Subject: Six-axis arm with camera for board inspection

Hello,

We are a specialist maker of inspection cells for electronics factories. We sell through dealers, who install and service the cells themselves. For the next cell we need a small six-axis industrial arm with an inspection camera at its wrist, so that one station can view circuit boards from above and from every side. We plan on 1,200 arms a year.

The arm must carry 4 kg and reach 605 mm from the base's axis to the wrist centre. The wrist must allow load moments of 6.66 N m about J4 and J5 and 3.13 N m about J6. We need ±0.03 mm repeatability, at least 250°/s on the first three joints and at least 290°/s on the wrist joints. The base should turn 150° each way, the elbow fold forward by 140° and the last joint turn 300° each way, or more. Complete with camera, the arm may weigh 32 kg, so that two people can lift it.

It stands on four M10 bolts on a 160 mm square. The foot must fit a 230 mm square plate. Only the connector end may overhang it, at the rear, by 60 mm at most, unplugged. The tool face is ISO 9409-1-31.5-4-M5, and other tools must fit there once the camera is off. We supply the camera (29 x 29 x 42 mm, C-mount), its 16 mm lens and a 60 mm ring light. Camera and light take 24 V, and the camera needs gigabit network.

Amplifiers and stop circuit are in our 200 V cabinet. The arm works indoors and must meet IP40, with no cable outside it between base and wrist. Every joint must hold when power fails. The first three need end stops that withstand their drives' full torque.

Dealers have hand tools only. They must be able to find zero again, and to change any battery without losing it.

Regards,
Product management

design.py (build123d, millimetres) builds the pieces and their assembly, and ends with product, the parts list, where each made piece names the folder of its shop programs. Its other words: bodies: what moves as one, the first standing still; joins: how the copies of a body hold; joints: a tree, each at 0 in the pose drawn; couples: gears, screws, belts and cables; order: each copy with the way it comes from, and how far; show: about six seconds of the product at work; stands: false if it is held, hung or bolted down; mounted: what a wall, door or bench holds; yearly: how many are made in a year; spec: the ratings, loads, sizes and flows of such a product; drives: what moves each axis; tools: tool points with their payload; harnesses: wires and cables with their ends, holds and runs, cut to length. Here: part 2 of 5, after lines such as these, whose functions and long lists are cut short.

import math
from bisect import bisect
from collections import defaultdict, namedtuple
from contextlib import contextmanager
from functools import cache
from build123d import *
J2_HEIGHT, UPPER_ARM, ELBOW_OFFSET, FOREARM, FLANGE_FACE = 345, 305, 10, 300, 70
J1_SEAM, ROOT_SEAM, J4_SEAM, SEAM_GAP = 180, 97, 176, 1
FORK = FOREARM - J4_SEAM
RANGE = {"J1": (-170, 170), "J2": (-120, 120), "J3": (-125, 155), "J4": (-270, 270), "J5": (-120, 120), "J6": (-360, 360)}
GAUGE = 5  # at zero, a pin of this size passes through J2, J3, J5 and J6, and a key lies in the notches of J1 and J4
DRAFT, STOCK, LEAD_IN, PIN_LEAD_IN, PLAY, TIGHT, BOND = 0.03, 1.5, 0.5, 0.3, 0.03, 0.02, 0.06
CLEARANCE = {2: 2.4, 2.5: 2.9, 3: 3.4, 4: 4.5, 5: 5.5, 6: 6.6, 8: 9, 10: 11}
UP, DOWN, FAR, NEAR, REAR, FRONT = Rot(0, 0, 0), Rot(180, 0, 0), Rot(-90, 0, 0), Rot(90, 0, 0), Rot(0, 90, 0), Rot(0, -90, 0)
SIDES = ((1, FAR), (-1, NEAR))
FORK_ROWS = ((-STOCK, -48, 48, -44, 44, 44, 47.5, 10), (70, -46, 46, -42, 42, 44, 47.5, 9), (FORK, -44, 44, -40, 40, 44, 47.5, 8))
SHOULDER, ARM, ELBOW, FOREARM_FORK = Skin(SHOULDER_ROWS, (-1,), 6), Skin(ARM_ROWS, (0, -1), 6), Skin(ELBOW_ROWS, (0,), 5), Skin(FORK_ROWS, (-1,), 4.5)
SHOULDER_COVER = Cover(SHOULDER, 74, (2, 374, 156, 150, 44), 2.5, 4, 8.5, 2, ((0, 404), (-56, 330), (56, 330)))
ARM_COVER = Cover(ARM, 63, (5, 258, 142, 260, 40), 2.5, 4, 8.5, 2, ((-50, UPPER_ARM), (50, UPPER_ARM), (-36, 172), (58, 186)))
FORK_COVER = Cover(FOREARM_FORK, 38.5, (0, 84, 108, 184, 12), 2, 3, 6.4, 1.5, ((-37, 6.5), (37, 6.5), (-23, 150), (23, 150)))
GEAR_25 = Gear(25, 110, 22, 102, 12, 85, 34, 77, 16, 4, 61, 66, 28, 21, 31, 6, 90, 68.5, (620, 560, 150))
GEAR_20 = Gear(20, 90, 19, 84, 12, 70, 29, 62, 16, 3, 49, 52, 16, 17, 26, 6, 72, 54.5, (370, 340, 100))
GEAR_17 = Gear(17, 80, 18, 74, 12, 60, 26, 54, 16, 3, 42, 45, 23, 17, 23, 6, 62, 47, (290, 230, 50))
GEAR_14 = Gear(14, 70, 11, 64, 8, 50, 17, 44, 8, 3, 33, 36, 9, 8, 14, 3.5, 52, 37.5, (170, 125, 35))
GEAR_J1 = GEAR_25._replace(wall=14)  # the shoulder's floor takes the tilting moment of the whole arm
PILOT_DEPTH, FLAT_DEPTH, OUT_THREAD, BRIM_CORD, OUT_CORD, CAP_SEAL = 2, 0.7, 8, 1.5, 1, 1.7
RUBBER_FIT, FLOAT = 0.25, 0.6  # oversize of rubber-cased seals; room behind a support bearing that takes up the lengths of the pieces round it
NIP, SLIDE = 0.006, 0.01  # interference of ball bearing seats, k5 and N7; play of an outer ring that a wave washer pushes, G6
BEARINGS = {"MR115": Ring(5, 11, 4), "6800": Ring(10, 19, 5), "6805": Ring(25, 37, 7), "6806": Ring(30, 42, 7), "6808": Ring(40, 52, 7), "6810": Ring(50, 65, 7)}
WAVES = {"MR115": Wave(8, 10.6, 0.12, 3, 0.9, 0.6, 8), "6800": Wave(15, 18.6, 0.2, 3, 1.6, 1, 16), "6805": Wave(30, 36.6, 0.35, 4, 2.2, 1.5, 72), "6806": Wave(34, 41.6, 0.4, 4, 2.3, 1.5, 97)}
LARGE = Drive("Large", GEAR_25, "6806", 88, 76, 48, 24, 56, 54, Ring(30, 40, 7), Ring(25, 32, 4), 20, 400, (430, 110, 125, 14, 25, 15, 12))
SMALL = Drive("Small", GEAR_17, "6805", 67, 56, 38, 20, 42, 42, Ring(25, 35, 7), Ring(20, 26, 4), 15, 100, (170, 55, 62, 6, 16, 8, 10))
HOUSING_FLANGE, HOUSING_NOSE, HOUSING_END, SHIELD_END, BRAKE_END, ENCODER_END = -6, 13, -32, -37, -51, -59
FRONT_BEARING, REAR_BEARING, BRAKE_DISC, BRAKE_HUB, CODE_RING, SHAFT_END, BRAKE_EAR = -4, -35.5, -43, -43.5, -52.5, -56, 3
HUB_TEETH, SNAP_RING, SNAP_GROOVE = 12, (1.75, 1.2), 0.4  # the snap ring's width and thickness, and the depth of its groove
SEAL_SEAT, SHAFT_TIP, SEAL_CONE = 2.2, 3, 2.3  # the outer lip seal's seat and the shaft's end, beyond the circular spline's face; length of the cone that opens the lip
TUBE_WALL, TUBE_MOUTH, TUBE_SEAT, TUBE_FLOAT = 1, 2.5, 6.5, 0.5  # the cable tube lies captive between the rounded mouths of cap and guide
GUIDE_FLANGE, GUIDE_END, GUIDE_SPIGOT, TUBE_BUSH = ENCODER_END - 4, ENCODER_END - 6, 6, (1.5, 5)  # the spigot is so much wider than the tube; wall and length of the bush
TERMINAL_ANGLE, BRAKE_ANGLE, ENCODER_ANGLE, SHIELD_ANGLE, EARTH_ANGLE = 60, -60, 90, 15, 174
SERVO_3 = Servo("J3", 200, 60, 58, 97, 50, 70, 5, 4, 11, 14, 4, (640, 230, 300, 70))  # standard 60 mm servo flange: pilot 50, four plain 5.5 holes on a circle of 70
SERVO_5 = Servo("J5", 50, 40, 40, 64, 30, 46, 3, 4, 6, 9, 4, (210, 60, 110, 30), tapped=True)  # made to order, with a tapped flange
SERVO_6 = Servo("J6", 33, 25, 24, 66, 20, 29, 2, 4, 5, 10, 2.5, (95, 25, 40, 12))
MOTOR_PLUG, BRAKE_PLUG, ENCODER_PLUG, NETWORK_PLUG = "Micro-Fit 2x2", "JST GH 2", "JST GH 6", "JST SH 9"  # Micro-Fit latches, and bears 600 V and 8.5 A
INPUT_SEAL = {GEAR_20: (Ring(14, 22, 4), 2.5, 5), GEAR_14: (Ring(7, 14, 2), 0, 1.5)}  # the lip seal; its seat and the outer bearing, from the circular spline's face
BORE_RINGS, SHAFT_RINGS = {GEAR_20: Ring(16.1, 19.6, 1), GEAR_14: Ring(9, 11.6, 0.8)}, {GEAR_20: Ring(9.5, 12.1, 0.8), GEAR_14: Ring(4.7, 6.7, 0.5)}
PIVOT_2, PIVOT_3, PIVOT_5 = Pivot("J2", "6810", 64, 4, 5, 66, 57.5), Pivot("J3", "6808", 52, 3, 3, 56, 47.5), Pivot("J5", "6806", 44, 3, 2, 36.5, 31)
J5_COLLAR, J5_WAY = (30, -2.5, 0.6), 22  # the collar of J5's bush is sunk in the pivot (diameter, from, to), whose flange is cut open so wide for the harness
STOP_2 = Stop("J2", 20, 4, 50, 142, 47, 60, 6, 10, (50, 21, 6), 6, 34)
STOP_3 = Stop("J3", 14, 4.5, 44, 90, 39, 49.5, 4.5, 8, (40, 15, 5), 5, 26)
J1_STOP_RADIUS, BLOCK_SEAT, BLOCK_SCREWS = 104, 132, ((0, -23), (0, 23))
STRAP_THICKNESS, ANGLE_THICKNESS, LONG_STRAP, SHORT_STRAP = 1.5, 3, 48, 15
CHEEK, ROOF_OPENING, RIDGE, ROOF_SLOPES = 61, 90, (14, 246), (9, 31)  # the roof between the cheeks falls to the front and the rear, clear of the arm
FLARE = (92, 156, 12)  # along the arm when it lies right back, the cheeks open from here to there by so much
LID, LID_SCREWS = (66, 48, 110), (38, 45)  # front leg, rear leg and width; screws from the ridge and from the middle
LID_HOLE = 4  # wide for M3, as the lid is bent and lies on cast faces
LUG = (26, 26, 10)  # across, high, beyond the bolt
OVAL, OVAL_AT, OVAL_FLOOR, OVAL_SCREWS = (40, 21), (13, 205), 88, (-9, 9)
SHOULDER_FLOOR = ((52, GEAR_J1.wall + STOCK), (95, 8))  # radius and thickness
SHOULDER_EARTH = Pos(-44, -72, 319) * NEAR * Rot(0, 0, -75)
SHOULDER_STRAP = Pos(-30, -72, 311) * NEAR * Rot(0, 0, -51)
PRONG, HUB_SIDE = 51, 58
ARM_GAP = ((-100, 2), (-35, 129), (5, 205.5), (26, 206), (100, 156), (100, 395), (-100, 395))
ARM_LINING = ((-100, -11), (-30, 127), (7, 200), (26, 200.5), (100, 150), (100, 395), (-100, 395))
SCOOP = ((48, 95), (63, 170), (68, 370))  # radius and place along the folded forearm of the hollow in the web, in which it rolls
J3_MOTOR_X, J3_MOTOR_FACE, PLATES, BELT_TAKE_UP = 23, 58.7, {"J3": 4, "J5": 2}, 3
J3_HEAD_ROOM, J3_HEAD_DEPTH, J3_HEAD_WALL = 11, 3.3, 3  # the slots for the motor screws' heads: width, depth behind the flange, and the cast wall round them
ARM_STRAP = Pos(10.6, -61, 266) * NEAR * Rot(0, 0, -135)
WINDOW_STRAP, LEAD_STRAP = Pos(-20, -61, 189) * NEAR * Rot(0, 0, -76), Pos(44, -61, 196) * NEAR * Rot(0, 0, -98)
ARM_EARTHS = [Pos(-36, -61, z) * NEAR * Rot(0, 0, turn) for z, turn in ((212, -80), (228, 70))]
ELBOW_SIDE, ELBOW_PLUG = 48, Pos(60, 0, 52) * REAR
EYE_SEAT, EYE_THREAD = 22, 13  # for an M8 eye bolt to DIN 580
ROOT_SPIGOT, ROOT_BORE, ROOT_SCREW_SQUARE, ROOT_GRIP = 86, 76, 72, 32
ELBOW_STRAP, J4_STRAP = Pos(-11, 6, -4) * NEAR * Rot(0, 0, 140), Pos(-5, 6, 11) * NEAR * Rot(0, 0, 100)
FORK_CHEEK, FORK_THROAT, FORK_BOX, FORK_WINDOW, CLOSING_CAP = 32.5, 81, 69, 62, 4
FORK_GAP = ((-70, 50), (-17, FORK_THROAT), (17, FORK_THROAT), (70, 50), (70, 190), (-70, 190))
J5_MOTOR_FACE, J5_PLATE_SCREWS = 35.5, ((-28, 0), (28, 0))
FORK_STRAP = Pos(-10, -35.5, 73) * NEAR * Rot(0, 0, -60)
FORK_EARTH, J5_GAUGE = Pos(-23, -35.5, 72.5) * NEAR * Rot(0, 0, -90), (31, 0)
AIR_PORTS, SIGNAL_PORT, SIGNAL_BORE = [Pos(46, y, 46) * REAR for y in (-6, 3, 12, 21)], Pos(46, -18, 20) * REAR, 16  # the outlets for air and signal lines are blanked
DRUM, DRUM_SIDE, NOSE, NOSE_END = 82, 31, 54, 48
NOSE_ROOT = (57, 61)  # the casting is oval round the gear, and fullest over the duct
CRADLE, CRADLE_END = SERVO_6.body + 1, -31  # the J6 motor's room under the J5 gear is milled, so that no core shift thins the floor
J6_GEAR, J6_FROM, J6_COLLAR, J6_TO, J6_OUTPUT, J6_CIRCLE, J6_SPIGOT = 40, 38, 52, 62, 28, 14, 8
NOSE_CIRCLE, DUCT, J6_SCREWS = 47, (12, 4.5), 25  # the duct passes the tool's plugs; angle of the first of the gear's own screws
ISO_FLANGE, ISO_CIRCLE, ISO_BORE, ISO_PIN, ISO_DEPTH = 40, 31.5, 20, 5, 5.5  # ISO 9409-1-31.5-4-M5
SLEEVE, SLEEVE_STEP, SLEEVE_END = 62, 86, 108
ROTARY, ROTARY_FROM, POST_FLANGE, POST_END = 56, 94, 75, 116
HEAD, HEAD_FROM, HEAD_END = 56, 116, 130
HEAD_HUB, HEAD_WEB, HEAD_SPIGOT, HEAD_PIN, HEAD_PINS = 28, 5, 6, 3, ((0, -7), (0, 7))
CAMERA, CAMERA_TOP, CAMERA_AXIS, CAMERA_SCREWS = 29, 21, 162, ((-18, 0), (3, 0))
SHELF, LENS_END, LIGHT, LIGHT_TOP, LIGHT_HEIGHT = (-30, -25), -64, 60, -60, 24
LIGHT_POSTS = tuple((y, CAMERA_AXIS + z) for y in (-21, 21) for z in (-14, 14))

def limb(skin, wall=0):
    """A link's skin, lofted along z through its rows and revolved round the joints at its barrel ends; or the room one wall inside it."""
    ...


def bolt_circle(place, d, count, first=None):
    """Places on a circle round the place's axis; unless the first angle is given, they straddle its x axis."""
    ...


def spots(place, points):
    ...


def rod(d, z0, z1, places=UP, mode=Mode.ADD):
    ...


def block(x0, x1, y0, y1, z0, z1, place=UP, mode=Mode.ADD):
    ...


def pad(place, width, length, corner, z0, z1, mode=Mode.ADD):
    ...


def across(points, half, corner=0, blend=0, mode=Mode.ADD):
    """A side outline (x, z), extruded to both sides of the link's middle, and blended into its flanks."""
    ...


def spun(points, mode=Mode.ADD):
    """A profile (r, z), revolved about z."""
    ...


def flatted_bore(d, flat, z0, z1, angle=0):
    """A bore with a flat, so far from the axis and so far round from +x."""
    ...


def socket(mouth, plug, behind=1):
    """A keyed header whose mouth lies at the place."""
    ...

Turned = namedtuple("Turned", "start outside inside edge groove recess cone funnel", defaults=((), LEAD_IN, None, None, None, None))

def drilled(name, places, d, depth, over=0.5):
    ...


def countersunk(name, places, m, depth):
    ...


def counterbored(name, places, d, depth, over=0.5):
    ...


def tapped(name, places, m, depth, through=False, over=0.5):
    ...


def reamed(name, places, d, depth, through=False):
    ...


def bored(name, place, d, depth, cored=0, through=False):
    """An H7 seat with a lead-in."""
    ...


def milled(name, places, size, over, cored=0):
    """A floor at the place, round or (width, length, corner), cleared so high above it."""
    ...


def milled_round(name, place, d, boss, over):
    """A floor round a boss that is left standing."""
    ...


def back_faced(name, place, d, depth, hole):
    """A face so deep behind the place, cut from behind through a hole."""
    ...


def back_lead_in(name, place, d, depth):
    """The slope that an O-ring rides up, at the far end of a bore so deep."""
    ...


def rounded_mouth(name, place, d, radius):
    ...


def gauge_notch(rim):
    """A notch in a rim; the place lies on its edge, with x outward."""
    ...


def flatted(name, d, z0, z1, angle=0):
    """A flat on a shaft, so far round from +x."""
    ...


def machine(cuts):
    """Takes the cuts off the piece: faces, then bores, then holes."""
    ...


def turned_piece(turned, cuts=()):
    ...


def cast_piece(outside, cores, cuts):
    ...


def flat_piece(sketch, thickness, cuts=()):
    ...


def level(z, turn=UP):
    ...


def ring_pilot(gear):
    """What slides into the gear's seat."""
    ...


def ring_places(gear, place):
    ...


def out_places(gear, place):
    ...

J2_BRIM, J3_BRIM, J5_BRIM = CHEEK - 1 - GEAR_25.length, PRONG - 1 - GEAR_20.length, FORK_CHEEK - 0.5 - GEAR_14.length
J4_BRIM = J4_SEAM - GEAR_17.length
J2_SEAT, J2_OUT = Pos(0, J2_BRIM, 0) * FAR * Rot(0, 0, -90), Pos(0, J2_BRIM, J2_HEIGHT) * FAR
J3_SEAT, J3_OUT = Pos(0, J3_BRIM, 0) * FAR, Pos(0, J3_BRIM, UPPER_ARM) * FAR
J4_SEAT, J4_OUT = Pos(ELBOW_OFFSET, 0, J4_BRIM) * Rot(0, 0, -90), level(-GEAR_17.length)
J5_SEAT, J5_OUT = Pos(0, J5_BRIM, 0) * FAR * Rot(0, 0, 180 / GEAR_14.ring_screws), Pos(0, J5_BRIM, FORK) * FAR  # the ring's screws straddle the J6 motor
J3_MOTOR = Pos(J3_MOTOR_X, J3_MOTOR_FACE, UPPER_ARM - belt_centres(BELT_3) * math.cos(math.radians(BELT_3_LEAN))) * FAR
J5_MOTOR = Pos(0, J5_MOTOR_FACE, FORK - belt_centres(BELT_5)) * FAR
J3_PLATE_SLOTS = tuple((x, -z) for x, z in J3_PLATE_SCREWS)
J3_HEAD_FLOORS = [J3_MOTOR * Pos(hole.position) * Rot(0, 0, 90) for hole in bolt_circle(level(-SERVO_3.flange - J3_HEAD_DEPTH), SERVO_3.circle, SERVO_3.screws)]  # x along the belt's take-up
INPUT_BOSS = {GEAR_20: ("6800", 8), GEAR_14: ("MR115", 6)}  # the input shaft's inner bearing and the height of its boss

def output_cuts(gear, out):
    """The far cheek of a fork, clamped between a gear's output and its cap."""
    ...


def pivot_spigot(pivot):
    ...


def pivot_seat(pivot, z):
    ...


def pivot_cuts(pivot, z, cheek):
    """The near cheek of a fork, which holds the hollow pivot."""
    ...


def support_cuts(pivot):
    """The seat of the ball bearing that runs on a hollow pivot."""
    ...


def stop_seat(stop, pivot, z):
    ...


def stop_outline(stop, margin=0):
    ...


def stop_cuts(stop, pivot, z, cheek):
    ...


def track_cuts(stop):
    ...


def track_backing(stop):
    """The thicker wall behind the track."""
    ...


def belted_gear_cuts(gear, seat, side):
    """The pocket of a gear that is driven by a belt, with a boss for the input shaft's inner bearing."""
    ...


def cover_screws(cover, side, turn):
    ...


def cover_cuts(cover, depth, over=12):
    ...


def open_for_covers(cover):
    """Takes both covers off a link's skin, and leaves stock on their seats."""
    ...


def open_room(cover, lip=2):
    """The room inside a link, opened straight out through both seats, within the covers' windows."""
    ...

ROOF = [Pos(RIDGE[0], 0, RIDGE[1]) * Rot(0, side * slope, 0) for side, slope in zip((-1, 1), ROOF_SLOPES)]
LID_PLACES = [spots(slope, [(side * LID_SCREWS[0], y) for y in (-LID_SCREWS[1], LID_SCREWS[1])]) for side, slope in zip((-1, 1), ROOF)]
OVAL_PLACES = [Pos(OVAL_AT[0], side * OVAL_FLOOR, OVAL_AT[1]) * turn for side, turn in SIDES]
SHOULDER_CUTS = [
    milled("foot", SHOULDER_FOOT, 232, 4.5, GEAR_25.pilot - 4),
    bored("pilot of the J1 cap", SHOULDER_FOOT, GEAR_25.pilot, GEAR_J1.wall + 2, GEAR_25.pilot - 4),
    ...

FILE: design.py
def shoulder_outside():
    with BuildPart() as outside:
        add(limb(SHOULDER))
        open_for_covers(SHOULDER_COVER)
        with BuildPart() as lug:
            pad(Pos(-J1_STOP_RADIUS + LUG[2], 0, J1_SEAM), 4 * LUG[2], LUG[0], 8, -2, LUG[1])
            fillet(lug.edges().group_by(Axis.Z)[-1], 6)
    return outside.part


def shoulder_gap(below=0):
    """The side outline of the room between the cheeks."""
    front, rear = (slope * level(-below) for slope in ROOF)
    eave, foot = (front * Pos(-72, 0, 0)).position, (rear * Pos(140, 0, 0)).position
    ridge = (front * Pos(-below * math.tan(math.radians(sum(ROOF_SLOPES) / 2)), 0, 0)).position
    return [(-125, eave.Z - 32), (eave.X, eave.Z), (ridge.X, ridge.Z), (foot.X, foot.Z), (foot.X, 465), (-125, 465)]


def between_cheeks(half, below=0):
    start, end, wider = FLARE
    flank = [(half, -400), (half, start), (half + wider, end), (half + wider, 400)]
    with BuildPart() as gap:
        across(shoulder_gap(below), 2 * half, 5)
        with BuildSketch(Plane(level(J2_HEIGHT) * Rot(0, -RANGE["J2"][0], 0) * Plane.YZ.location)):
            Polygon(*flank, *((-y, z) for y, z in flank[::-1]), align=None)
        extrude(amount=400, both=True, mode=Mode.INTERSECT)
    return gap.part


def shoulder_cores():
    lining, ((hub, thick), (rim, thin)) = PIVOT_2.seat + STOCK, SHOULDER_FLOOR
    with BuildPart() as room:
        add(limb(SHOULDER, SHOULDER.wall))
        spun([(0, 0), (120, 0), (120, J1_SEAM + thin), (rim, J1_SEAM + thin), (hub, J1_SEAM + thick), (0, J1_SEAM + thick)], Mode.SUBTRACT)
        add(between_cheeks(lining, SHOULDER.wall), mode=Mode.SUBTRACT)
        rod(11, -10, STOCK, [place for side, turn in SIDES for place in cover_screws(SHOULDER_COVER, side, turn)], Mode.SUBTRACT)
        pad(stop_seat(STOP_2, PIVOT_2, J2_HEIGHT) * Pos(0, -4), *stop_outline(STOP_2, 4.2), -STOP_2.boss, STOCK, Mode.SUBTRACT)
        rod(10, -8, 0, [SHOULDER_STRAP, SHOULDER_EARTH * level(STOCK)], Mode.SUBTRACT)
        for place in OVAL_PLACES:
            pad(place, OVAL[0] + 8, OVAL[1] + 8, 12, -8, 10, Mode.SUBTRACT)
        rod(GEAR_25.pilot - 4, J1_SEAM - 25, J1_SEAM + 18)
        rod(ROOF_OPENING, J1_SEAM + 20, RIDGE[1] + 2)
        rod(GEAR_25.pilot - 4, CHEEK - 6, lining + 2, level(J2_HEIGHT, FAR))
        rod(pivot_spigot(PIVOT_2) - 4, CHEEK - 6, lining + 2, level(J2_HEIGHT, NEAR))
    with BuildPart() as gap:
        add(between_cheeks(CHEEK))
        pad(stop_seat(STOP_2, PIVOT_2, J2_HEIGHT), *stop_outline(STOP_2, 4), STOP_2.side - PIVOT_2.seat - STOP_2.boss, 0, Mode.SUBTRACT)
        rod(GEAR_25.spline + 3, CHEEK - 1 - STOCK, CHEEK, level(J2_HEIGHT, FAR), Mode.SUBTRACT)
    return [room.part, gap.part]


def make_shoulder():
    return cast_piece(shoulder_outside(), shoulder_cores(), SHOULDER_CUTS)


def make_shoulder_lid():
    """Its origin is the ridge, and its front leg lies along -x."""
    (front, rear, width), t, bend = LID, STRAP_THICKNESS, sum(ROOF_SLOPES)
    along, normal = Vector(1, 0).rotate(Axis.Z, -bend), Vector(0, 1).rotate(Axis.Z, -bend)
    apex = (t * math.tan(math.radians(bend / 2)), t)
    with BuildPart() as lid:
        with BuildSketch(Plane.XZ) as side:
            Polygon((-front, 0), (0, 0), along * rear, along * rear + normal * t, apex, (-front, t), align=None)
            fillet(side.vertices().sort_by_distance((0, 0))[0], t)
            fillet(side.vertices().sort_by_distance(apex)[0], 2 * t)
        extrude(amount=width / 2, both=True)
        rod(LID_HOLE, 0, t, [ROOF[0].inverse() * place for places in LID_PLACES for place in places], Mode.SUBTRACT)
    return lid.part


def oval_lid_flat():
    with BuildSketch() as flat:
        SlotOverall(OVAL[0] - 1, OVAL[1] - 1)
        with Locations(*((u, 0) for u in OVAL_SCREWS)):
            Circle(CLEARANCE[4] / 2, mode=Mode.SUBTRACT)
    return flat.sketch


def make_oval_lid():
    return flat_piece(oval_lid_flat(), STRAP_THICKNESS)


# ================================================================ upper arm
def head_slot(margin=0):
    """The outline in which a motor screw's head slides as the J3 belt is tensioned."""
    width = J3_HEAD_ROOM + 2 * margin
    return width + BELT_TAKE_UP, width, width / 2


ARM_CUTS = [
    *cover_cuts(ARM_COVER, 7.5), *output_cuts(GEAR_20, J3_OUT), *pivot_cuts(PIVOT_3, UPPER_ARM, PRONG), *stop_cuts(STOP_3, PIVOT_3, UPPER_ARM, PRONG),
    milled("room for the J2 gear", J2_SEAT * level(6), GEAR_25.ring + 4, HUB_SIDE - J2_BRIM - 5, GEAR_25.ring - 4),
    bored("seat of the J2 drive", J2_SEAT * level(6), GEAR_25.ring, 6 - HOUSING_FLANGE, LARGE.housing),
    tapped("gear screws", ring_places(GEAR_25, J2_SEAT * level(HOUSING_FLANGE)), 4, 8.5, over=0),
    *support_cuts(PIVOT_2), *track_cuts(STOP_2),
    milled("room for the motor's flange", J3_MOTOR * level(-SERVO_3.flange - 0.5), (SERVO_3.frame + 2, SERVO_3.frame + 2 + BELT_TAKE_UP, 5.5), SERVO_3.flange + 5, SERVO_3.body - 4),
    milled("room for the motor's body", J3_MOTOR * level(-11.5), (SERVO_3.body + 2, SERVO_3.body + 2 + BELT_TAKE_UP, SERVO_3.body / 2 + 0.5), 7.5, SERVO_3.body - 4),
    milled("seats of the motor plate", spots(J3_MOTOR, J3_PLATE_SLOTS), 13, 2),
    milled("room for the motor screws' heads", J3_HEAD_FLOORS, head_slot(), J3_HEAD_DEPTH),
    tapped("front screw of the motor plate", spots(J3_MOTOR, J3_PLATE_SLOTS[:1]), 4, 7.5),
    tapped("upper screws of the motor plate", spots(J3_MOTOR, J3_PLATE_SLOTS[1:]), 4, J3_MOTOR_FACE - PRONG, through=True),
    tapped("cable straps", [ARM_STRAP, WINDOW_STRAP, LEAD_STRAP], 3, 7.5),
    milled("seats of the earth lugs", ARM_EARTHS, 13, 2), tapped("earth screws", ARM_EARTHS, 4, 6.5)]


def arm_outside():
    with BuildPart() as outside:
        add(limb(ARM))
        open_for_covers(ARM_COVER)
    return outside.part


def scoop(wall=0):
    """The room in which the forearm rolls when the elbow is folded right in; or that room and the wall behind it."""
    with BuildPart() as swept:
        with BuildSketch(Plane.XZ) as profile:
            Polygon((0, SCOOP[0][1]), *((r + wall, z) for r, z in SCOOP), (0, SCOOP[-1][1]), align=None)
            fillet(profile.vertices().sort_by_distance(SCOOP[1])[0], 150)
        revolve(axis=Axis.Z)
    return swept.part.moved(level(UPPER_ARM) * Rot(0, -RANGE["J3"][1], 0) * Pos(ELBOW_OFFSET, 0))


def head_bosses():
    """Leaves a boss on the far cheek behind each slot for a motor screw's head"""
    for floor in J3_HEAD_FLOORS:
        pad(floor, *head_slot(J3_HEAD_WALL), -J3_HEAD_WALL, 0, Mode.SUBTRACT)


def arm_cores():
    lining = PIVOT_3.seat + STOCK
    with BuildPart() as room:
        add(open_room(ARM_COVER))
        across(ARM_LINING, lining, mode=Mode.SUBTRACT)
        add(scoop(5.5), mode=Mode.SUBTRACT)
        block(-100, 100, PRONG, lining, 112, 230, mode=Mode.SUBTRACT)
        rod(GEAR_25.ring + 16, -19, 40, J2_SEAT, Mode.SUBTRACT)
        rod(2 * STOP_2.radius, HUB_SIDE - 10, HUB_SIDE, NEAR, Mode.SUBTRACT)
        add(track_backing(STOP_2), mode=Mode.SUBTRACT)
        rod(12, -12, STOCK, [place for side, turn in SIDES for place in cover_screws(ARM_COVER, side, turn)], Mode.SUBTRACT)
        rod(10, -6, STOCK, spots(J3_MOTOR, J3_PLATE_SLOTS), Mode.SUBTRACT)
        head_bosses()
        pad(stop_seat(STOP_3, PIVOT_3, UPPER_ARM), *stop_outline(STOP_3, 4), -STOP_3.boss, STOCK, Mode.SUBTRACT)
        rod(10, -8, 0, [ARM_STRAP, WINDOW_STRAP, LEAD_STRAP, *(place * level(STOCK) for place in ARM_EARTHS)], Mode.SUBTRACT)
        rod(GEAR_25.ring - 4, HOUSING_FLANGE + STOCK, 55, J2_SEAT)
        rod(LARGE.housing + 6, -22, 0, J2_SEAT)
        rod(BEARINGS[PIVOT_2.bearing].outside - 6, 40, 80, NEAR)
        rod(SERVO_3.body - 1, -12, 0, J3_MOTOR)
        rod(GEAR_20.pilot - 4, PRONG - 6, lining + 2, level(UPPER_ARM, FAR))
        rod(pivot_spigot(PIVOT_3) - 4, PRONG - 6, lining + 2, level(UPPER_ARM, NEAR))
    with BuildPart() as gap:
        across(ARM_GAP, PRONG, 6, 3)
        add(scoop())
        split(bisect_by=Plane.YZ.offset(ARM_GAP[0][0]))
        pad(stop_seat(STOP_3, PIVOT_3, UPPER_ARM), *stop_outline(STOP_3, 4), STOP_3.side - PIVOT_3.seat - STOP_3.boss, 0, Mode.SUBTRACT)  # shortens the stop pin's lever
        rod(GEAR_20.spline + 3, PRONG - 1 - STOCK, PRONG, level(UPPER_ARM, FAR), Mode.SUBTRACT)
        head_bosses()
    return [room.part, gap.part]


def make_upper_arm():
    return cast_piece(arm_outside(), arm_cores(), ARM_CUTS)


# ================================================================ elbow housing and forearm root
ROOT_JOINT = Pos(ELBOW_OFFSET, 0, ROOT_SEAM)
ROOT_FRONT = Pos(ELBOW_OFFSET, 0, J4_SEAM - SEAM_GAP)
J4_NOTCH = Pos(FORK_ROWS[0][1], 0) * Rot(0, 0, 180)
ROOT_SCREWS = tuple((u * ROOT_SCREW_SQUARE / 2, v * ROOT_SCREW_SQUARE / 2) for u in (-1, 1) for v in (-1, 1))
ELBOW_CUTS = [
    *belted_gear_cuts(GEAR_20, J3_SEAT, ELBOW_SIDE - J3_BRIM), *support_cuts(PIVOT_3), *track_cuts(STOP_3), tapped("cable straps", [ELBOW_STRAP, J4_STRAP], 3, 7.5),
    milled("face for the forearm root", ROOT_JOINT, (116, 108, 12), 3, ROOT_BORE - 24),
    bored("recess for the root's spigot", ROOT_JOINT, ROOT_SPIGOT, 3.5, ROOT_BORE),
    tapped("root screws", spots(ROOT_JOINT, ROOT_SCREWS), 4, 9.5),
    counterbored("seat of the lifting eye", ELBOW_PLUG * level(1.5), EYE_SEAT, 1.5), tapped("lifting eye", ELBOW_PLUG, 8, EYE_THREAD, through=True)]
ROOT_CUTS = [
    milled("end of the spigot", ROOT_JOINT * level(-3, DOWN), 136, 4, ROOT_BORE),
    milled_round("face for the elbow housing", ROOT_JOINT * DOWN, 136, ROOT_SPIGOT - PLAY, 3),
    milled("front", ROOT_FRONT, (108, 108, 12), 3, 50), gauge_notch(ROOT_FRONT * J4_NOTCH),
    milled("room for the J4 gear", J4_SEAT * level(6), GEAR_17.ring + 4, 20, GEAR_17.ring - 4),
    bored("seat of the J4 drive", J4_SEAT * level(6), GEAR_17.ring, 6 - HOUSING_FLANGE, SMALL.housing - 3),
    milled("room for the motor housing", J4_SEAT * level(-18), SMALL.housing + 0.6, 12, SMALL.housing - 3),
    tapped("gear screws", ring_places(GEAR_17, J4_SEAT * level(HOUSING_FLANGE)), 3, 7, over=0),
    counterbored("wells of the root screws", spots(ROOT_FRONT, ROOT_SCREWS), 8, J4_SEAM - SEAM_GAP - ROOT_SEAM - ROOT_GRIP),
    drilled("root screws", spots(ROOT_JOINT * DOWN, ROOT_SCREWS), CLEARANCE[4], ROOT_GRIP)]


def elbow_outside():
    with BuildPart() as outside:
        add(limb(ELBOW))
        block(-100, 100, -100, 100, ROOT_SEAM + STOCK, 200, mode=Mode.SUBTRACT)
    return outside.part


def elbow_cores():
    name, height = INPUT_BOSS[GEAR_20]
    with BuildPart() as room:
        add(limb(ELBOW, ELBOW.wall))
        block(-100, 100, -100, 100, ROOT_SEAM - 8, 200, mode=Mode.SUBTRACT)
        block(-100, 100, J3_BRIM - 10, 100, -100, GEAR_20.ring / 2 + 7, mode=Mode.SUBTRACT)
        rod(2 * STOP_3.radius, ELBOW_SIDE - 10, ELBOW_SIDE, NEAR, Mode.SUBTRACT)
        add(track_backing(STOP_3), mode=Mode.SUBTRACT)
        rod(14, -14, 0, spots(ROOT_JOINT, ROOT_SCREWS), Mode.SUBTRACT)
        rod(10, -10, 0, [ELBOW_STRAP, J4_STRAP], Mode.SUBTRACT)
        rod(EYE_SEAT + 2, -EYE_THREAD, 0, ELBOW_PLUG, Mode.SUBTRACT)
        rod(ROOT_BORE, -12, 25, ROOT_JOINT)
        rod(BEARINGS[PIVOT_3.bearing].outside - 6, 30, 70, NEAR)
    with BuildPart() as pocket:
        rod(GEAR_20.ring - 4, STOCK, 50, J3_SEAT)
        rod(BEARINGS[name].outside + 9, 0, height + STOCK, J3_SEAT, Mode.SUBTRACT)
    return [room.part, pocket.part]


def make_elbow_housing():
    return cast_piece(elbow_outside(), elbow_cores(), ELBOW_CUTS)


def root_outside():
    with BuildPart() as outside:
        add(limb(ELBOW))
        block(-100, 100, -100, 100, -100, ROOT_SEAM - 3 - STOCK, mode=Mode.SUBTRACT)
    return outside.part


def root_cores():
    with BuildPart() as room:
        add(limb(ELBOW, ELBOW.wall))
        block(-100, 100, -100, 100, ROOT_SEAM + 6, J4_BRIM - 17, mode=Mode.INTERSECT)
        for u, v in ROOT_SCREWS:
            pad(ROOT_JOINT * Pos(1.25 * u, 1.25 * v, 0), 30, 30, 6, 0, 60, Mode.SUBTRACT)
        rod(ROOT_BORE, -28, 10, ROOT_JOINT)
        rod(SMALL.housing - 3, -20, 0, J4_SEAT)
        rod(GEAR_17.ring - 4, HOUSING_FLANGE + STOCK, 50, J4_SEAT)
    return [room.part]


def make_forearm_root():
    return cast_piece(root_outside(), root_cores(), ROOT_CUTS)

# ================================================================ forearm fork
FORK_CUTS = [
    milled("face for the J4 output", DOWN, (108, 108, 12), 3),
    bored("pilot of the J4 cap", DOWN, GEAR_17.pilot, GEAR_17.wall + 2, GEAR_17.pilot - 4),
    back_faced("seat of the J4 cap", DOWN, GEAR_17.spline + 2, GEAR_17.wall, GEAR_17.pilot),
    back_lead_in("pilot of the J4 cap", DOWN, GEAR_17.pilot, GEAR_17.wall), gauge_notch(J4_NOTCH * DOWN),
    drilled("J4 output screws", out_places(GEAR_17, DOWN), CLEARANCE[3], GEAR_17.wall),
    milled("window for the driver", level(FORK_BOX - 3), FORK_WINDOW, FORK_THROAT - FORK_BOX + 4, FORK_WINDOW - 4),
    *cover_cuts(FORK_COVER, 7, over=2), *output_cuts(GEAR_14, J5_OUT), *pivot_cuts(PIVOT_5, FORK, FORK_CHEEK),
    milled("room for the motor", J5_MOTOR * Pos(0, 1.2, -12), (SERVO_5.frame + 3, SERVO_5.frame + 4.2, 3.5), 12, SERVO_5.frame - 10),
    milled("seat of the motor plate", J5_MOTOR, (71, 48, 7), 2),
    tapped("motor plate screws", spots(J5_MOTOR, J5_PLATE_SCREWS), 3, 7, through=True),
    milled("seat of the cable strap", FORK_STRAP * Pos(6, 0, 0), (26, 12, 6), 2), tapped("cable strap and earth screw", [FORK_STRAP, FORK_EARTH], 3, 5.5),
    milled("seat of the earth lug", FORK_EARTH * Pos(4, 0, 0), (18, 9, 4.5), 2),
    reamed("gauge pin", pivot_seat(PIVOT_5, FORK) * Pos(*J5_GAUGE, 0.5), GAUGE, PIVOT_5.seat + 0.5 - FORK_CHEEK, through=True),
    counterbored("seats of the air ports", [place * level(1.5) for place in AIR_PORTS], 8, 1.5), tapped("air ports", AIR_PORTS, 5, FOREARM_FORK.wall + 1, through=True),
    counterbored("seat of the signal port", SIGNAL_PORT * level(2), SIGNAL_BORE + 6, 2), drilled("signal port", SIGNAL_PORT, SIGNAL_BORE, FOREARM_FORK.wall + 1.5)]


def fork_outside():
    with BuildPart() as outside:
        add(limb(FOREARM_FORK))
        open_for_covers(FORK_COVER)
    return outside.part


def fork_cores():
    inner, outer = FORK_CHEEK - 1, J5_MOTOR_FACE + STOCK
    with BuildPart() as room:
        add(limb(FOREARM_FORK, FOREARM_FORK.wall))
        block(-60, 60, -60, 60, -10, GEAR_17.wall + STOCK, mode=Mode.SUBTRACT)
        block(-60, 60, -outer, outer, FORK_BOX, 200, mode=Mode.SUBTRACT)
        across([(x, z - 5.5) for x, z in FORK_GAP], outer, mode=Mode.SUBTRACT)
        for y0, y1 in ((-outer, -inner), (inner, outer)):
            block(-60, 60, y0, y1, 0, FORK_THROAT, mode=Mode.SUBTRACT)
        rod(10, -7, STOCK, [place for side, turn in SIDES for place in cover_screws(FORK_COVER, side, turn)], Mode.SUBTRACT)
        rod(PIVOT_5.circle + 9, -2, STOCK, pivot_seat(PIVOT_5, FORK), Mode.SUBTRACT)
        rod(9, -7, 0, spots(J5_MOTOR, J5_PLATE_SCREWS), Mode.SUBTRACT)
        pad(J5_MOTOR * Pos(0, 1.2, 0), SERVO_5.frame, SERVO_5.frame + 1, 3, -8, 3)
        pad(Pos(0, -J5_MOTOR_FACE, 40) * NEAR, 72, 56, 10, -4.5, 3)
        rod(GEAR_17.pilot - 4, -25, 10)
        rod(FORK_WINDOW - 4, FORK_BOX - 2, FORK_THROAT + 2)
        rod(GEAR_14.pilot - 4, FORK_CHEEK - 6, outer + 2, level(FORK, FAR))
        rod(pivot_spigot(PIVOT_5) - 4, FORK_CHEEK - 6, outer + 2, level(FORK, NEAR))
    with BuildPart() as gap:
        across(FORK_GAP, FORK_CHEEK, 6, 1)
        rod(GEAR_14.spline + 3, FORK_CHEEK - 0.5 - STOCK, FORK_CHEEK, level(FORK, FAR), Mode.SUBTRACT)
    return [room.part, gap.part]


def make_forearm_fork():
    return cast_piece(fork_outside(), fork_cores(), FORK_CUTS)


# ================================================================ wrist body
NOSE_FACE = level(NOSE_END)
DUCT_AT = Pos(0, -NOSE_CIRCLE / 2, 0)
SLEEVE_PIN_AT, SLEEVE_PIN, SLEEVE_PIN_DEPTH = Pos(-NOSE_CIRCLE / 2, 0, 0), 3, 6  # it clocks gear and sleeve to the wrist, for the gauge hole of J6


def open_duct(name, face, depth):
    """The duct where it lies open to the bore"""
    width, height = DUCT
    return milled(name, face * DUCT_AT * Pos(0, (width - height) / 2, -depth), (width, width, 3.25), depth)


WRIST_CUTS = [
    *belted_gear_cuts(GEAR_14, J5_SEAT, DRUM_SIDE - J5_BRIM), *support_cuts(PIVOT_5)[1:],
    *(milled("side of the drum", turn * level(DRUM_SIDE), DRUM + 4, 2, 26) for side, turn in SIDES),
    milled("room for the motor's flange", level(J6_FROM - SERVO_6.flange - 2.5), (SERVO_6.frame + 1.4, SERVO_6.frame + 1.4, 2.5), SERVO_6.flange + 2.5, 20),
    milled("cradle of the J6 motor", level(CRADLE_END), CRADLE, J6_FROM - SERVO_6.flange - CRADLE_END, CRADLE - 2 * STOCK),
    milled("nose", NOSE_FACE, NOSE_ROOT[1] + 6, 3, 20), bored("seat of the J6 gear", NOSE_FACE, J6_GEAR, NOSE_END - J6_FROM + 0.5, 20),
    reamed("gauge pin", NEAR * Pos(*J5_GAUGE, DRUM_SIDE), GAUGE, 4.5, through=True),
    tapped("sleeve screws", bolt_circle(NOSE_FACE, NOSE_CIRCLE, 4), 3, 6), tapped("J6 gear screws", bolt_circle(NOSE_FACE, NOSE_CIRCLE, 4, J6_SCREWS), 2.5, 7),
    open_duct("duct for the tool wires", NOSE_FACE, 15), open_duct("way for the motor's plugs", NOSE_FACE * Rot(0, 0, 90) * Pos(0, 1.5), 24),
    reamed("sleeve pin", NOSE_FACE * SLEEVE_PIN_AT, SLEEVE_PIN - TIGHT, SLEEVE_PIN_DEPTH)]


def wrist_outside():
    side = DRUM_SIDE + STOCK
    with BuildPart() as outside:
        with BuildSketch() as profile:
            Polygon((0, -side), (DRUM / 2 - 0.8, -side), (DRUM / 2, 0), (DRUM / 2 - 0.8, side), (0, side), align=None)
            chamfer(profile.vertices().group_by(Axis.X)[1], STOCK + 1)
        revolve(axis=Axis.Y)
        with BuildSketch():
            Ellipse(NOSE_ROOT[0] / 2, NOSE_ROOT[1] / 2)
        extrude(amount=NOSE_END + STOCK)
    return outside.part


def wrist_cores():
    name, height = INPUT_BOSS[GEAR_14]
    with BuildPart() as room:
        rod(DRUM - 10, -6, DRUM_SIDE - 4.5, NEAR)
        rod(BEARINGS[PIVOT_5.bearing].outside + 7, DRUM_SIDE - 9, DRUM_SIDE, NEAR, Mode.SUBTRACT)
        rod(CRADLE - 2 * STOCK, CRADLE_END + STOCK, NOSE_END + 22)
        with BuildPart():  # the way in for the motor's plugs and tie
            rod(J6_GEAR - 2 * STOCK, 0, NOSE_END + 22)
            block(-30, 30, 5.5, 30, 0, NOSE_END + 22, mode=Mode.SUBTRACT)
        rod(BEARINGS[PIVOT_5.bearing].outside - 6, 15, 50, NEAR)
    with BuildPart() as pocket:
        rod(GEAR_14.ring - 4, 2.5, 35, J5_SEAT)
        rod(BEARINGS[name].outside + 9, 0, height + STOCK, J5_SEAT, Mode.SUBTRACT)
    return [room.part, pocket.part]


def make_wrist_body():
    return cast_piece(wrist_outside(), wrist_cores(), WRIST_CUTS)


# ================================================================ built-in drives
TUBED = {LARGE: GEAR_J1, SMALL: GEAR_17}  # the gears whose caps carry a cable tube
RING_SCREW = level((CODE_RING + SHAFT_END) / 2, REAR)


def shield_screws(drive, z):
    return bolt_circle(level(z), (drive.housing + drive.stator) / 2, 4, SHIELD_ANGLE)


def brake_screws(drive, z):
    return bolt_circle(level(z), drive.brake + 7, 3, 0)


def encoder_screws(drive, z):
    return bolt_circle(level(z), drive.encoder - 6, 2, 0)


def flipped(places):
    return [place * DOWN for place in places]


def phase_socket(drive):
    return Rot(0, 0, TERMINAL_ANGLE) * Pos(drive.brake / 2 + 4.6, 0, BRAKE_END + 4) * Rot(0, 0, 90) * DOWN


def earth_point(drive):
    return Rot(0, 0, EARTH_ANGLE) * Pos(drive.brake / 2 + 4, 0, SHIELD_END) * Rot(0, 0, -90) * DOWN


def brake_socket(drive):
    return Rot(0, 0, BRAKE_ANGLE) * Pos(drive.brake / 2 + 2.6, 0, BRAKE_END + 4) * Rot(0, 0, 90) * DOWN


def encoder_socket(drive):
    return Rot(0, 0, ENCODER_ANGLE) * Pos(drive.encoder / 2 + 2.5, 0, ENCODER_END + 3) * Rot(0, 0, 90) * DOWN


def motor_housing(drive):
    bearing, gear = BEARINGS[drive.bearing], drive.gear
    shape = Turned(HOUSING_END, ((drive.housing, HOUSING_FLANGE), (ring_pilot(gear), 0), (bearing.outside + 4, HOUSING_NOSE)),
                   ((drive.stator + BOND, HOUSING_FLANGE), (drive.stator - 4, FRONT_BEARING), (bearing.outside + SLIDE, FRONT_BEARING + bearing.width + WAVES[drive.bearing].room),
                    (WAVES[drive.bearing].bore - 1, HOUSING_NOSE - drive.inner_seal.width), (drive.inner_seal.outside, HOUSING_NOSE)))
    return shape, [drilled("gear screws", ring_places(gear, UP), CLEARANCE[gear.screw], -HOUSING_FLANGE), tapped("end shield screws", flipped(shield_screws(drive, HOUSING_END)), 3, 6.5)]


def end_shield(drive):
    """Holds the bearing that locates the rotor, between its own shoulder and the brake's spigot."""
    bearing = BEARINGS[drive.bearing]
    shoulder = REAR_BEARING + bearing.width
    shape = Turned(SHIELD_END, ((drive.housing, HOUSING_END), (drive.stator + BOND - PLAY, HOUSING_END + 1.5), (bearing.outside + 4.5, shoulder + 1.3)),
                   ((bearing.outside - NIP, shoulder), (bearing.outside - 4, shoulder + 1.3)), 0.3)
    notch = Rot(0, 0, TERMINAL_ANGLE) * Pos(drive.brake / 2 + 11.8, 0, HOUSING_END + 2) * DOWN
    return shape, [milled("notch for the terminal", notch, (24, 13, 2.5), HOUSING_END + 2 - SHIELD_END),
                   drilled("end shield screws", flipped(shield_screws(drive, SHIELD_END)), CLEARANCE[3], HOUSING_END - SHIELD_END),
                   tapped("brake and earth screws", [*flipped(brake_screws(drive, SHIELD_END)), earth_point(drive)], 3, 6.5, through=True)]


def rotor_shaft(drive):
    bearing, gear = BEARINGS[drive.bearing], drive.gear
    seat, hub, tip, end = bearing.bore + NIP, gear.wave_bore - TIGHT, drive.outer_seal.bore, gear.length + SHAFT_TIP
    shape = Turned(SHAFT_END, ((tip, CODE_RING), (hub, REAR_BEARING + 0.2), (seat, REAR_BEARING + bearing.width), (bearing.bore + 3, FRONT_BEARING), (seat, gear.wave_from), (hub, gear.wave_to), (tip, end)),
                   ((drive.tube + 1.5, end),), 0.3, groove=(gear.wave_bore - 2 * SNAP_GROOVE, BRAKE_HUB - SNAP_RING[1], BRAKE_HUB + 0.2), cone=(end, tip / 10, SEAL_CONE))  # lead-in to ISO 6194
    return shape, [flatted("flat for the wave generator", gear.wave_bore, gear.wave_from + 0.5, gear.wave_to + 0.5), flatted("flat for the brake hub", gear.wave_bore, CODE_RING - 0.5, REAR_BEARING - 0.5)]


def solid_rotor_shaft(drive):
    """No harness passes J2, so its shaft is solid and ends in the wave generator, under a closed cap that needs no lip seal."""
    shape, cuts = rotor_shaft(drive)
    return shape._replace(outside=shape.outside[:-1], inside=(), cone=None), cuts


def cap_top(gear):
    return gear.length + gear.wall + (3 if gear in INPUT_BOSS else 4)


def output_cap(gear):
    """Centres a link on the circular spline and shuts the grease in; it carries the cable tube, or the outer bearing of a belt's shaft."""
    end, top = gear.length, cap_top(gear)
    outside = ((gear.pilot - PLAY, end + gear.wall), (gear.spline + (3 if gear is GEAR_14 else 0.5), top))
    holes, groove = out_places(gear, level(top)), (gear.pilot - 1.6 * OUT_CORD, end + CAP_SEAL - 0.7 * OUT_CORD, end + CAP_SEAL + 0.7 * OUT_CORD)
    cuts = [countersunk("output screws", holes, gear.screw, 3) if gear is GEAR_14 else drilled("output screws", holes, CLEARANCE[gear.screw], top - end - gear.wall)]
    if gear in INPUT_BOSS:
        (seal, seat, outer), bearing, ring = INPUT_SEAL[gear], BEARINGS[INPUT_BOSS[gear][0]], BORE_RINGS[gear]
        outside += ((28, top + 3),) * (gear is GEAR_20)
        bores = ((seal.outside, end + seat), (bearing.outside - NIP, end + outer + bearing.width), (round(ring.bore), outside[-1][1]))
        return Turned(end - PILOT_DEPTH, outside, bores, PIN_LEAD_IN if gear is GEAR_14 else LEAD_IN, groove, (ring.outside, end + outer - ring.width, end + outer + 0.1)), cuts
    if gear not in TUBED.values():
        return Turned(end - PILOT_DEPTH, outside, groove=groove), cuts
    drive = SMALL if gear is SMALL.gear else LARGE
    seal, mouth, relief = drive.outer_seal, drive.tube - 2 * TUBE_WALL, end + SHAFT_TIP + 0.5
    bores = ((seal.outside, end + SEAL_SEAT), (seal.bore + 2, relief))
    shoulder = tube_ends(drive)[1]
    rim = shoulder + TUBE_MOUTH
    outside += ((drive.tube + 10, rim),) * (rim > top)
    shape = Turned(end - PILOT_DEPTH, outside, (*bores, (drive.tube + 0.1, shoulder), (mouth, rim)), groove=groove, funnel=(relief, 2, 1.2))
    return shape, [*cuts, rounded_mouth("way out for the harness", level(rim), mouth, 2)]


def tube_guide(drive):
    """Centred in the encoder and held by its screws, it carries the bush in which the cable tube's far end turns, and leads the harness in."""
    mouth, top = drive.tube - 2 * TUBE_WALL, ENCODER_END + 2
    shape = Turned(GUIDE_END, ((drive.tube + 10, GUIDE_FLANGE), (drive.encoder, ENCODER_END), (drive.tube + GUIDE_SPIGOT - PLAY, top)), ((mouth, GUIDE_END + TUBE_MOUTH), (drive.tube + 2 * TUBE_BUSH[0], top)), PIN_LEAD_IN)
    return shape, [drilled("encoder screws", flipped(encoder_screws(drive, GUIDE_FLANGE)), CLEARANCE[3], ENCODER_END - GUIDE_FLANGE), rounded_mouth("way in for the harness", level(GUIDE_END, DOWN), mouth, 2)]


def input_shaft(gear):
    name, height = INPUT_BOSS[gear]
    bearing, (seal, seal_seat, beyond), ring = BEARINGS[name], INPUT_SEAL[gear], SHAFT_RINGS[gear]
    seat, hub = bearing.bore + NIP, gear.wave_bore - TIGHT
    neck, outer, end = seal.bore, gear.length + beyond, 54 if gear is GEAR_20 else 29.5
    shape = Turned(height - bearing.width, ((seat, height), (bearing.bore + 2, height + 1), (gear.wave_bore + 2, gear.wave_from), (hub, gear.wave_to), (neck, outer), (seat, end)), edge=0.3,
                   groove=(ring.bore, outer + bearing.width - 0.1, outer + bearing.width + ring.width), cone=(outer, (neck - bearing.bore) / 2, beyond - seal_seat))
    return shape, [flatted("flat for the wave generator", gear.wave_bore, gear.wave_from + 0.5, gear.wave_to + 0.5), flatted("flat for the pulley", bearing.bore, outer + bearing.width + 2, end + 1)]


def hollow_pivot(pivot):
    """z = 0 is the seat on the cheek."""
    bearing = BEARINGS[pivot.bearing]
    face = pivot.face - pivot.seat
    shape = Turned(face - bearing.width, ((bearing.bore + NIP, face + FLOAT), (pivot_spigot(pivot) - PLAY, 0), (pivot.circle + 2 * pivot.screw + 1, pivot.flange)), ((pivot_bore(pivot), pivot.flange),))
    cuts = [drilled("pivot screws", bolt_circle(level(pivot.flange), pivot.circle, 4), CLEARANCE[pivot.screw], pivot.flange)]
    if pivot is PIVOT_5:
        shape = shape._replace(inside=((pivot_bore(pivot), J5_COLLAR[1]), (J5_COLLAR[0] + 0.2, pivot.flange)))
        cuts.append(milled("way for the harness", Pos(0, -18, -0.2), (J5_WAY, 28, 5.5), pivot.flange + 0.2))
    return shape, cuts


def pivot_bore(pivot):
    return round(0.87 * BEARINGS[pivot.bearing].bore)


def cable_bush(pivot):
    """Lines the pivot; it has a collar outside, and a barb that springs out behind the inner end."""
    bore, start, end = pivot_bore(pivot), hollow_pivot(pivot)[0].start, pivot.flange + 1.2
    if pivot is PIVOT_5:
        collar, seat, end = J5_COLLAR
        shape = Turned(start - 1.2, ((bore + 0.6, seat), (collar, end)), ((bore - 3, end),), PIN_LEAD_IN, (bore - PLAY, start, seat))
        return shape, [rounded_mouth("outer mouth", level(end), bore - 3, 3), rounded_mouth("inner mouth", level(shape.start, DOWN), bore - 3, 1)]
    return Turned(start - 1.2, ((bore + 0.6, pivot.flange), (bore + 3, end)), ((bore - 3, end),), groove=(bore - PLAY, start, pivot.flange)), []


def make_turned(shape_and_cuts):
    return turned_piece(*shape_and_cuts)


def tube_ends(drive):
    gear = TUBED[drive]
    return GUIDE_END + TUBE_MOUTH + TUBE_FLOAT, max(cap_top(gear) - TUBE_MOUTH, gear.length + SHAFT_TIP + 0.5 + TUBE_SEAT)


def make_cable_tube(drive):
    with BuildPart() as tube:
        rod(drive.tube, *tube_ends(drive))
        rod(drive.tube - 2 * TUBE_WALL, *tube_ends(drive), mode=Mode.SUBTRACT)
    return tube.part


def motor_plate_flat(servo):
    """The motor slides with this plate to tension its belt."""
    half = servo.frame / 2 + 0.5
    with BuildSketch() as flat:
        if servo is SERVO_3:
            Polygon((half, half), (half, -51), (-38, -51), (-46, -20), (-46, 18), (-26, half), align=None)
            fillet(flat.vertices(), 5)
        else:
            RectangleRounded(67, 42, 5)
            with PolarLocations(servo.circle / 2, servo.screws, 45):
                Circle(CLEARANCE[servo.screw] / 2, mode=Mode.SUBTRACT)
        Circle(servo.pilot / 2 + 0.15, mode=Mode.SUBTRACT)
        with Locations(*(J3_PLATE_SLOTS if servo is SERVO_3 else J5_PLATE_SCREWS)):
            SlotCenterToCenter(BELT_TAKE_UP, CLEARANCE[servo.screw], 90, mode=Mode.SUBTRACT)
    return flat.sketch


J3_PLATE_CUTS = [tapped("motor screws", bolt_circle(level(PLATES["J3"]), SERVO_3.circle, SERVO_3.screws), SERVO_3.screw, PLATES["J3"], through=True)]


def make_motor_plate(servo):
    return flat_piece(motor_plate_flat(servo), PLATES[servo.joint], J3_PLATE_CUTS if servo is SERVO_3 else ())


# ================================================================ tool flange, wired flange and camera bracket
ISO_PIN_AT = Pos(ISO_CIRCLE / 2, 0, 0)
J6_GAUGE = level((J6_TO + FLANGE_FACE) / 2, FRONT)  # at zero the gauge pin passes through the sleeve into the flange
PURGE_PORT = Pos(SLEEVE / 2, 0, SLEEVE_STEP + 5) * REAR  # for clean air round the rotary joint; a screw blanks it
SLEEVE_SET_SCREWS = [place * REAR for place in bolt_circle(level((ROTARY_FROM + SLEEVE_END) / 2), SLEEVE, 3)]


def tool_flange():
    shape = Turned(J6_TO, ((ISO_FLANGE - 0.02, FLANGE_FACE),), ((J6_SPIGOT, FLANGE_FACE - ISO_DEPTH), (ISO_BORE, FLANGE_FACE)), 0.3)
    face, thickness = level(FLANGE_FACE), FLANGE_FACE - J6_TO
    return shape, [tapped("tool screws", bolt_circle(face, ISO_CIRCLE, 4), 5, thickness, through=True), reamed("tool pin", face * ISO_PIN_AT, ISO_PIN, thickness, through=True),
                   drilled("output screws", bolt_circle(level(FLANGE_FACE - ISO_DEPTH), J6_CIRCLE, 6), CLEARANCE[2.5], thickness - ISO_DEPTH),
                   reamed("gauge pin", J6_GAUGE * level(ISO_FLANGE / 2), GAUGE, 6)]


def flange_sleeve():
    shape = Turned(J6_COLLAR, ((NOSE, SLEEVE_STEP), (SLEEVE, SLEEVE_END)), ((J6_GEAR, J6_TO - 2), (ISO_FLANGE + 1, SLEEVE_STEP + 2), (ROTARY - 2, ROTARY_FROM), (ROTARY + BOND, SLEEVE_END)))
    face, depth = level(J6_COLLAR), SLEEVE_STEP + 2 - J6_COLLAR
    return shape, [drilled("sleeve screws", flipped(bolt_circle(face, NOSE_CIRCLE, 4)), 3.8, depth),
                   counterbored("room for the gear's screws", flipped(bolt_circle(face, NOSE_CIRCLE, 4, J6_SCREWS)), 5, 3),
                   milled("duct for the tool wires", level(POST_FLANGE + 2) * DUCT_AT * DOWN, (*DUCT, DUCT[1] / 2), POST_FLANGE + 2 - J6_COLLAR),
                   open_duct("mouth of the duct", level(SLEEVE_STEP + 2), SLEEVE_STEP + 1 - POST_FLANGE),
                   reamed("sleeve pin", face * SLEEVE_PIN_AT * DOWN, SLEEVE_PIN, SLEEVE_PIN_DEPTH + 0.5),
                   reamed("gauge pin", J6_GAUGE * level(NOSE / 2), GAUGE, (NOSE - ISO_FLANGE) / 2, through=True),
                   tapped("set screws of the rotary joint", SLEEVE_SET_SCREWS, 3, (SLEEVE - ROTARY) / 2, through=True),
                   tapped("purge port", PURGE_PORT, 3, (SLEEVE - ROTARY) / 2 + 1, through=True)]


def tool_post():
    shape = Turned(FLANGE_FACE - 2.5, ((ISO_BORE - PLAY, FLANGE_FACE), (ISO_FLANGE - 0.5, POST_FLANGE), (ISO_BORE - PLAY, POST_END)))
    face, thickness = level(FLANGE_FACE), POST_FLANGE - FLANGE_FACE
    return shape, [drilled("tool screws", flipped(bolt_circle(face, ISO_CIRCLE, 4)), CLEARANCE[5], thickness), reamed("tool pin", face * ISO_PIN_AT * DOWN, ISO_PIN - TIGHT, thickness, through=True),
                   tapped("head screw", level(POST_END), 8, 14), reamed("head pins", spots(level(POST_END), HEAD_PINS), HEAD_PIN - TIGHT, 5.5),
                   flatted("flat for the rotary joint", ISO_BORE, ROTARY_FROM - 1, POST_END + 1, 180)]


def tool_head():
    """Brings the face to ISO 9409-1-31.5-4-M5 out in front of the rotary joint."""
    shape = Turned(POST_END - HEAD_WEB, ((HEAD_HUB, HEAD_FROM), (HEAD, HEAD_END - HEAD_SPIGOT), (ISO_FLANGE - TIGHT, HEAD_END)),
                   ((ISO_BORE, POST_END), (CLEARANCE[8], POST_END + HEAD_WEB), (ISO_BORE, HEAD_END)), 0.3)
    face = level(HEAD_END)
    return shape, [tapped("tool screws", bolt_circle(face, ISO_CIRCLE, 4), 5, 10), reamed("tool pin", face * ISO_PIN_AT, ISO_PIN, ISO_DEPTH),
                   reamed("head pins", spots(level(POST_END, DOWN), HEAD_PINS), HEAD_PIN, HEAD_WEB, through=True)]


BRACKET_FROM, BRACKET_GRIP, CAMERA_SEAT = HEAD_END - ISO_DEPTH, 8, CAMERA_AXIS - CAMERA / 2
BRACKET_HALF, BRACKET_TOP, SHELF_END, PEDESTAL = 26, 25, CAMERA_AXIS + 19, 18
CAMERA_WALL, WALL_TOP = 3.5, CAMERA_AXIS + 5  # the camera is screwed to a wall on its far side
LIGHT_AXIS, WALL_BACK = Pos(SHELF[0], 0, CAMERA_AXIS) * FRONT, Pos(0, CAMERA / 2 + CAMERA_WALL, CAMERA_AXIS) * FAR
BRACKET_SPARES = spots(Pos(0, -BRACKET_HALF, HEAD_END + 1) * NEAR, ((-18, 0), (18, 0)))  # two screws in the flank take a second light or a sensor
BRACKET_CUTS = [
    bored("recess for the head's spigot", level(BRACKET_FROM, DOWN), ISO_FLANGE, ISO_DEPTH),
    reamed("tool pin", level(HEAD_END) * ISO_PIN_AT * DOWN, ISO_PIN - TIGHT, 5),
    drilled("tool screws", bolt_circle(level(HEAD_END, DOWN), ISO_CIRCLE, 4), CLEARANCE[5], BRACKET_GRIP),
    milled("top of the wall", Pos(SHELF[1] + 35, 0, WALL_TOP), (70, 2 * BRACKET_HALF + 22, 10.5), SHELF_END - WALL_TOP + 1),
    milled("seat of the camera", Pos(SHELF[1] + 35, CAMERA / 2 - 27, CAMERA_SEAT), (70, 54, 10.5), WALL_TOP - CAMERA_SEAT),
    milled("corner of the seat", Pos(SHELF[1] + 7, CAMERA / 2 - 7, CAMERA_SEAT), (14, 14, 3.25), WALL_TOP - CAMERA_SEAT),
    milled("flank of the pedestal", Pos(SHELF[1] + 30, -PEDESTAL / 2 - 13, HEAD_END + BRACKET_GRIP), (60, 26, 8.5), CAMERA_SEAT - HEAD_END - BRACKET_GRIP),
    milled("back of the wall", WALL_BACK * Pos(SHELF[1] + 30, 0), (60, 2 * (CAMERA_AXIS - HEAD_END - BRACKET_GRIP), 6.5), BRACKET_HALF - CAMERA / 2 - CAMERA_WALL + 0.5),
    counterbored("wells of the tool screws", bolt_circle(level(WALL_TOP), ISO_CIRCLE, 4), 9.5, WALL_TOP - HEAD_END - BRACKET_GRIP),
    drilled("camera screws", spots(WALL_BACK, CAMERA_SCREWS), CLEARANCE[3], CAMERA_WALL), tapped("screws in the flank", BRACKET_SPARES, 3, 5),
    milled("window for the lens", LIGHT_AXIS * level(SHELF[0] - SHELF[1] - 3.5), CAMERA + 3, SHELF[1] - SHELF[0] + 3.5),
    drilled("light post screws", [Pos(SHELF[0], y, z) * FRONT for y, z in LIGHT_POSTS], CLEARANCE[3], SHELF[1] - SHELF[0])]


def make_camera_bracket():
    with BuildPart() as bracket:
        block(SHELF[0], BRACKET_TOP, -BRACKET_HALF, BRACKET_HALF, BRACKET_FROM, SHELF_END)
        machine(BRACKET_CUTS)
    return bracket.part


# ================================================================ bought units, drawn to their outside sizes
def race(gear, gap):
    """The vee of the crossed roller bearing, on the ring (gap > 0) or on the output."""
    r, z, vee = gear.spline / 2 + gap, gear.ring_height / 2 + 1, 2.5
    return [(r, z - vee), (r + vee, z), (r, z + vee)]


def seal_groove(bore, cord, z, way):
    return [(bore / 2 - 0.2 * cord, z), (bore / 2 - 0.2 * cord, z + way * 0.8 * cord), (bore / 2 + 1.2 * cord, z + way * 0.8 * cord), (bore / 2 + 1.2 * cord, z)]


def make_gear_ring(gear):
    """The flexspline with the outer ring of the output bearing."""
    r, cup, outer = gear.spline / 2 + 0.1, gear.cup / 2, ring_pilot(gear) / 2
    with BuildPart() as ring:
        spun([(cup, 0), *seal_groove(gear.brim_seal, BRIM_CORD, 0, 1), (outer - 0.5, 0), (outer, 0.5), (outer, gear.ring_height), (r, gear.ring_height), *race(gear, 0.1)[::-1],
              (r, 2), (cup + 0.5, 2), (cup + 0.5, gear.length - 2.5), (cup, gear.length - 2.5)])
        rod(CLEARANCE[gear.screw], 0, gear.ring_height, ring_places(gear, UP), Mode.SUBTRACT)
    return ring.part


def make_gear_output(gear):
    """The circular spline with the inner ring of the output bearing."""
    r, cup, recess = gear.spline / 2, gear.cup / 2 + 0.7, gear.length - PILOT_DEPTH - 0.3
    with BuildPart() as output:
        spun([(cup, 2.5), (r, 2.5), *race(gear, 0), (r, gear.length), *seal_groove(gear.out_seal, OUT_CORD, gear.length, -1)[::-1], (gear.pilot / 2, gear.length), (gear.pilot / 2, recess), (cup, recess)])
        rod(gear.screw, -OUT_THREAD, 0, out_places(gear, level(gear.length)), Mode.SUBTRACT)
    return output.part


def make_wave_generator(gear):
    with BuildPart() as wave:
        rod(gear.cup - 0.2, gear.wave_from + 1, gear.wave_to)
        rod(gear.wave_bore + 8, gear.wave_from, gear.wave_to)
        rod(gear.wave_bore, gear.wave_from, gear.wave_from + 1, mode=Mode.SUBTRACT)
        flatted_bore(gear.wave_bore, gear.wave_bore / 2 - FLAT_DEPTH + PLAY, gear.wave_from, gear.length)
    return wave.part


def make_ring(bore, outside, z0, z1, flat=False):
    with BuildPart() as ring:
        rod(outside, z0, z1)
        if flat:
            flatted_bore(bore, bore / 2 - FLAT_DEPTH + PLAY, z0, z1)
        else:
            rod(bore, z0, z1, mode=Mode.SUBTRACT)
    return ring.part


def make_bearing_ring(name, outer):
    bore, outside, width = BEARINGS[name]
    split, ball = bore + 0.32 * (outside - bore), 0.22 * (outside - bore)
    with BuildPart() as ring:
        add(turned_piece(Turned(0, ((outside if outer else split, width),), ((split + 0.1 if outer else bore, width),), 0.2)))
        r, middle = (split + 0.1 * outer) / 2 - 0.1, width / 2
        spun([(r, middle - ball / 2), (r + ball / 2, middle), (r, middle + ball / 2)], Mode.SUBTRACT if outer else Mode.ADD)
    return ring.part


def make_wave_spring(name):
    """One turn with a gap, squeezed into its room behind the bearing's face at z = 0."""
    wave, sections = WAVES[name], []
    rise, steps = wave.room + 0.1 - wave.strip, 12 * wave.waves
    for k in range(steps):
        z = wave.strip / 2 - wave.room + rise * (1 + math.sin(math.tau * k / 12)) / 2
        with BuildSketch(Plane(Rot(0, 0, 360 * k / steps) * Pos((wave.bore + wave.outside) / 4, 0, z) * NEAR)) as strip:
            Rectangle((wave.outside - wave.bore) / 2, wave.strip)
        sections.append(strip.sketch)
    with BuildPart() as washer:
        loft(sections, ruled=True)
    return washer.part


def make_lip_seal(seal):
    r, rim, w = seal.bore / 2, (seal.outside + RUBBER_FIT) / 2, seal.width
    with BuildPart() as ring:
        spun([(r + 0.6, 0), (rim, 0), (rim, w), (rim - 1, w), (rim - 1, 1.2), (r + 1.4, 1.2), (r + 1.2, w - 0.5), (r + 0.3, w - 0.5), (r, w - 1), (r, w - 1.6)])
    return ring.part


def make_o_ring(bore, cord):
    with BuildPart() as ring:
        Torus((bore + cord) / 2, cord / 2)
    return ring.part


def make_stator(drive):
    end = HOUSING_FLANGE - drive.stator_length
    with BuildPart() as stator:
        rod(drive.stator, end, HOUSING_FLANGE)
        chamfer(stator.edges().filter_by(GeomType.CIRCLE), 0.4)
        rod(drive.stator_bore, end, HOUSING_FLANGE, mode=Mode.SUBTRACT)
        block(-3, 3, -2, 2, BRAKE_END + 3 - end, -6.5, phase_socket(drive))
        socket(phase_socket(drive), MOTOR_PLUG)
    return stator.part


def make_magnet_ring(drive):
    return make_ring(BEARINGS[drive.bearing].bore + 3 + BOND, drive.stator_bore - 1, HOUSING_FLANGE - drive.stator_length + 3.5, HOUSING_FLANGE - 1)
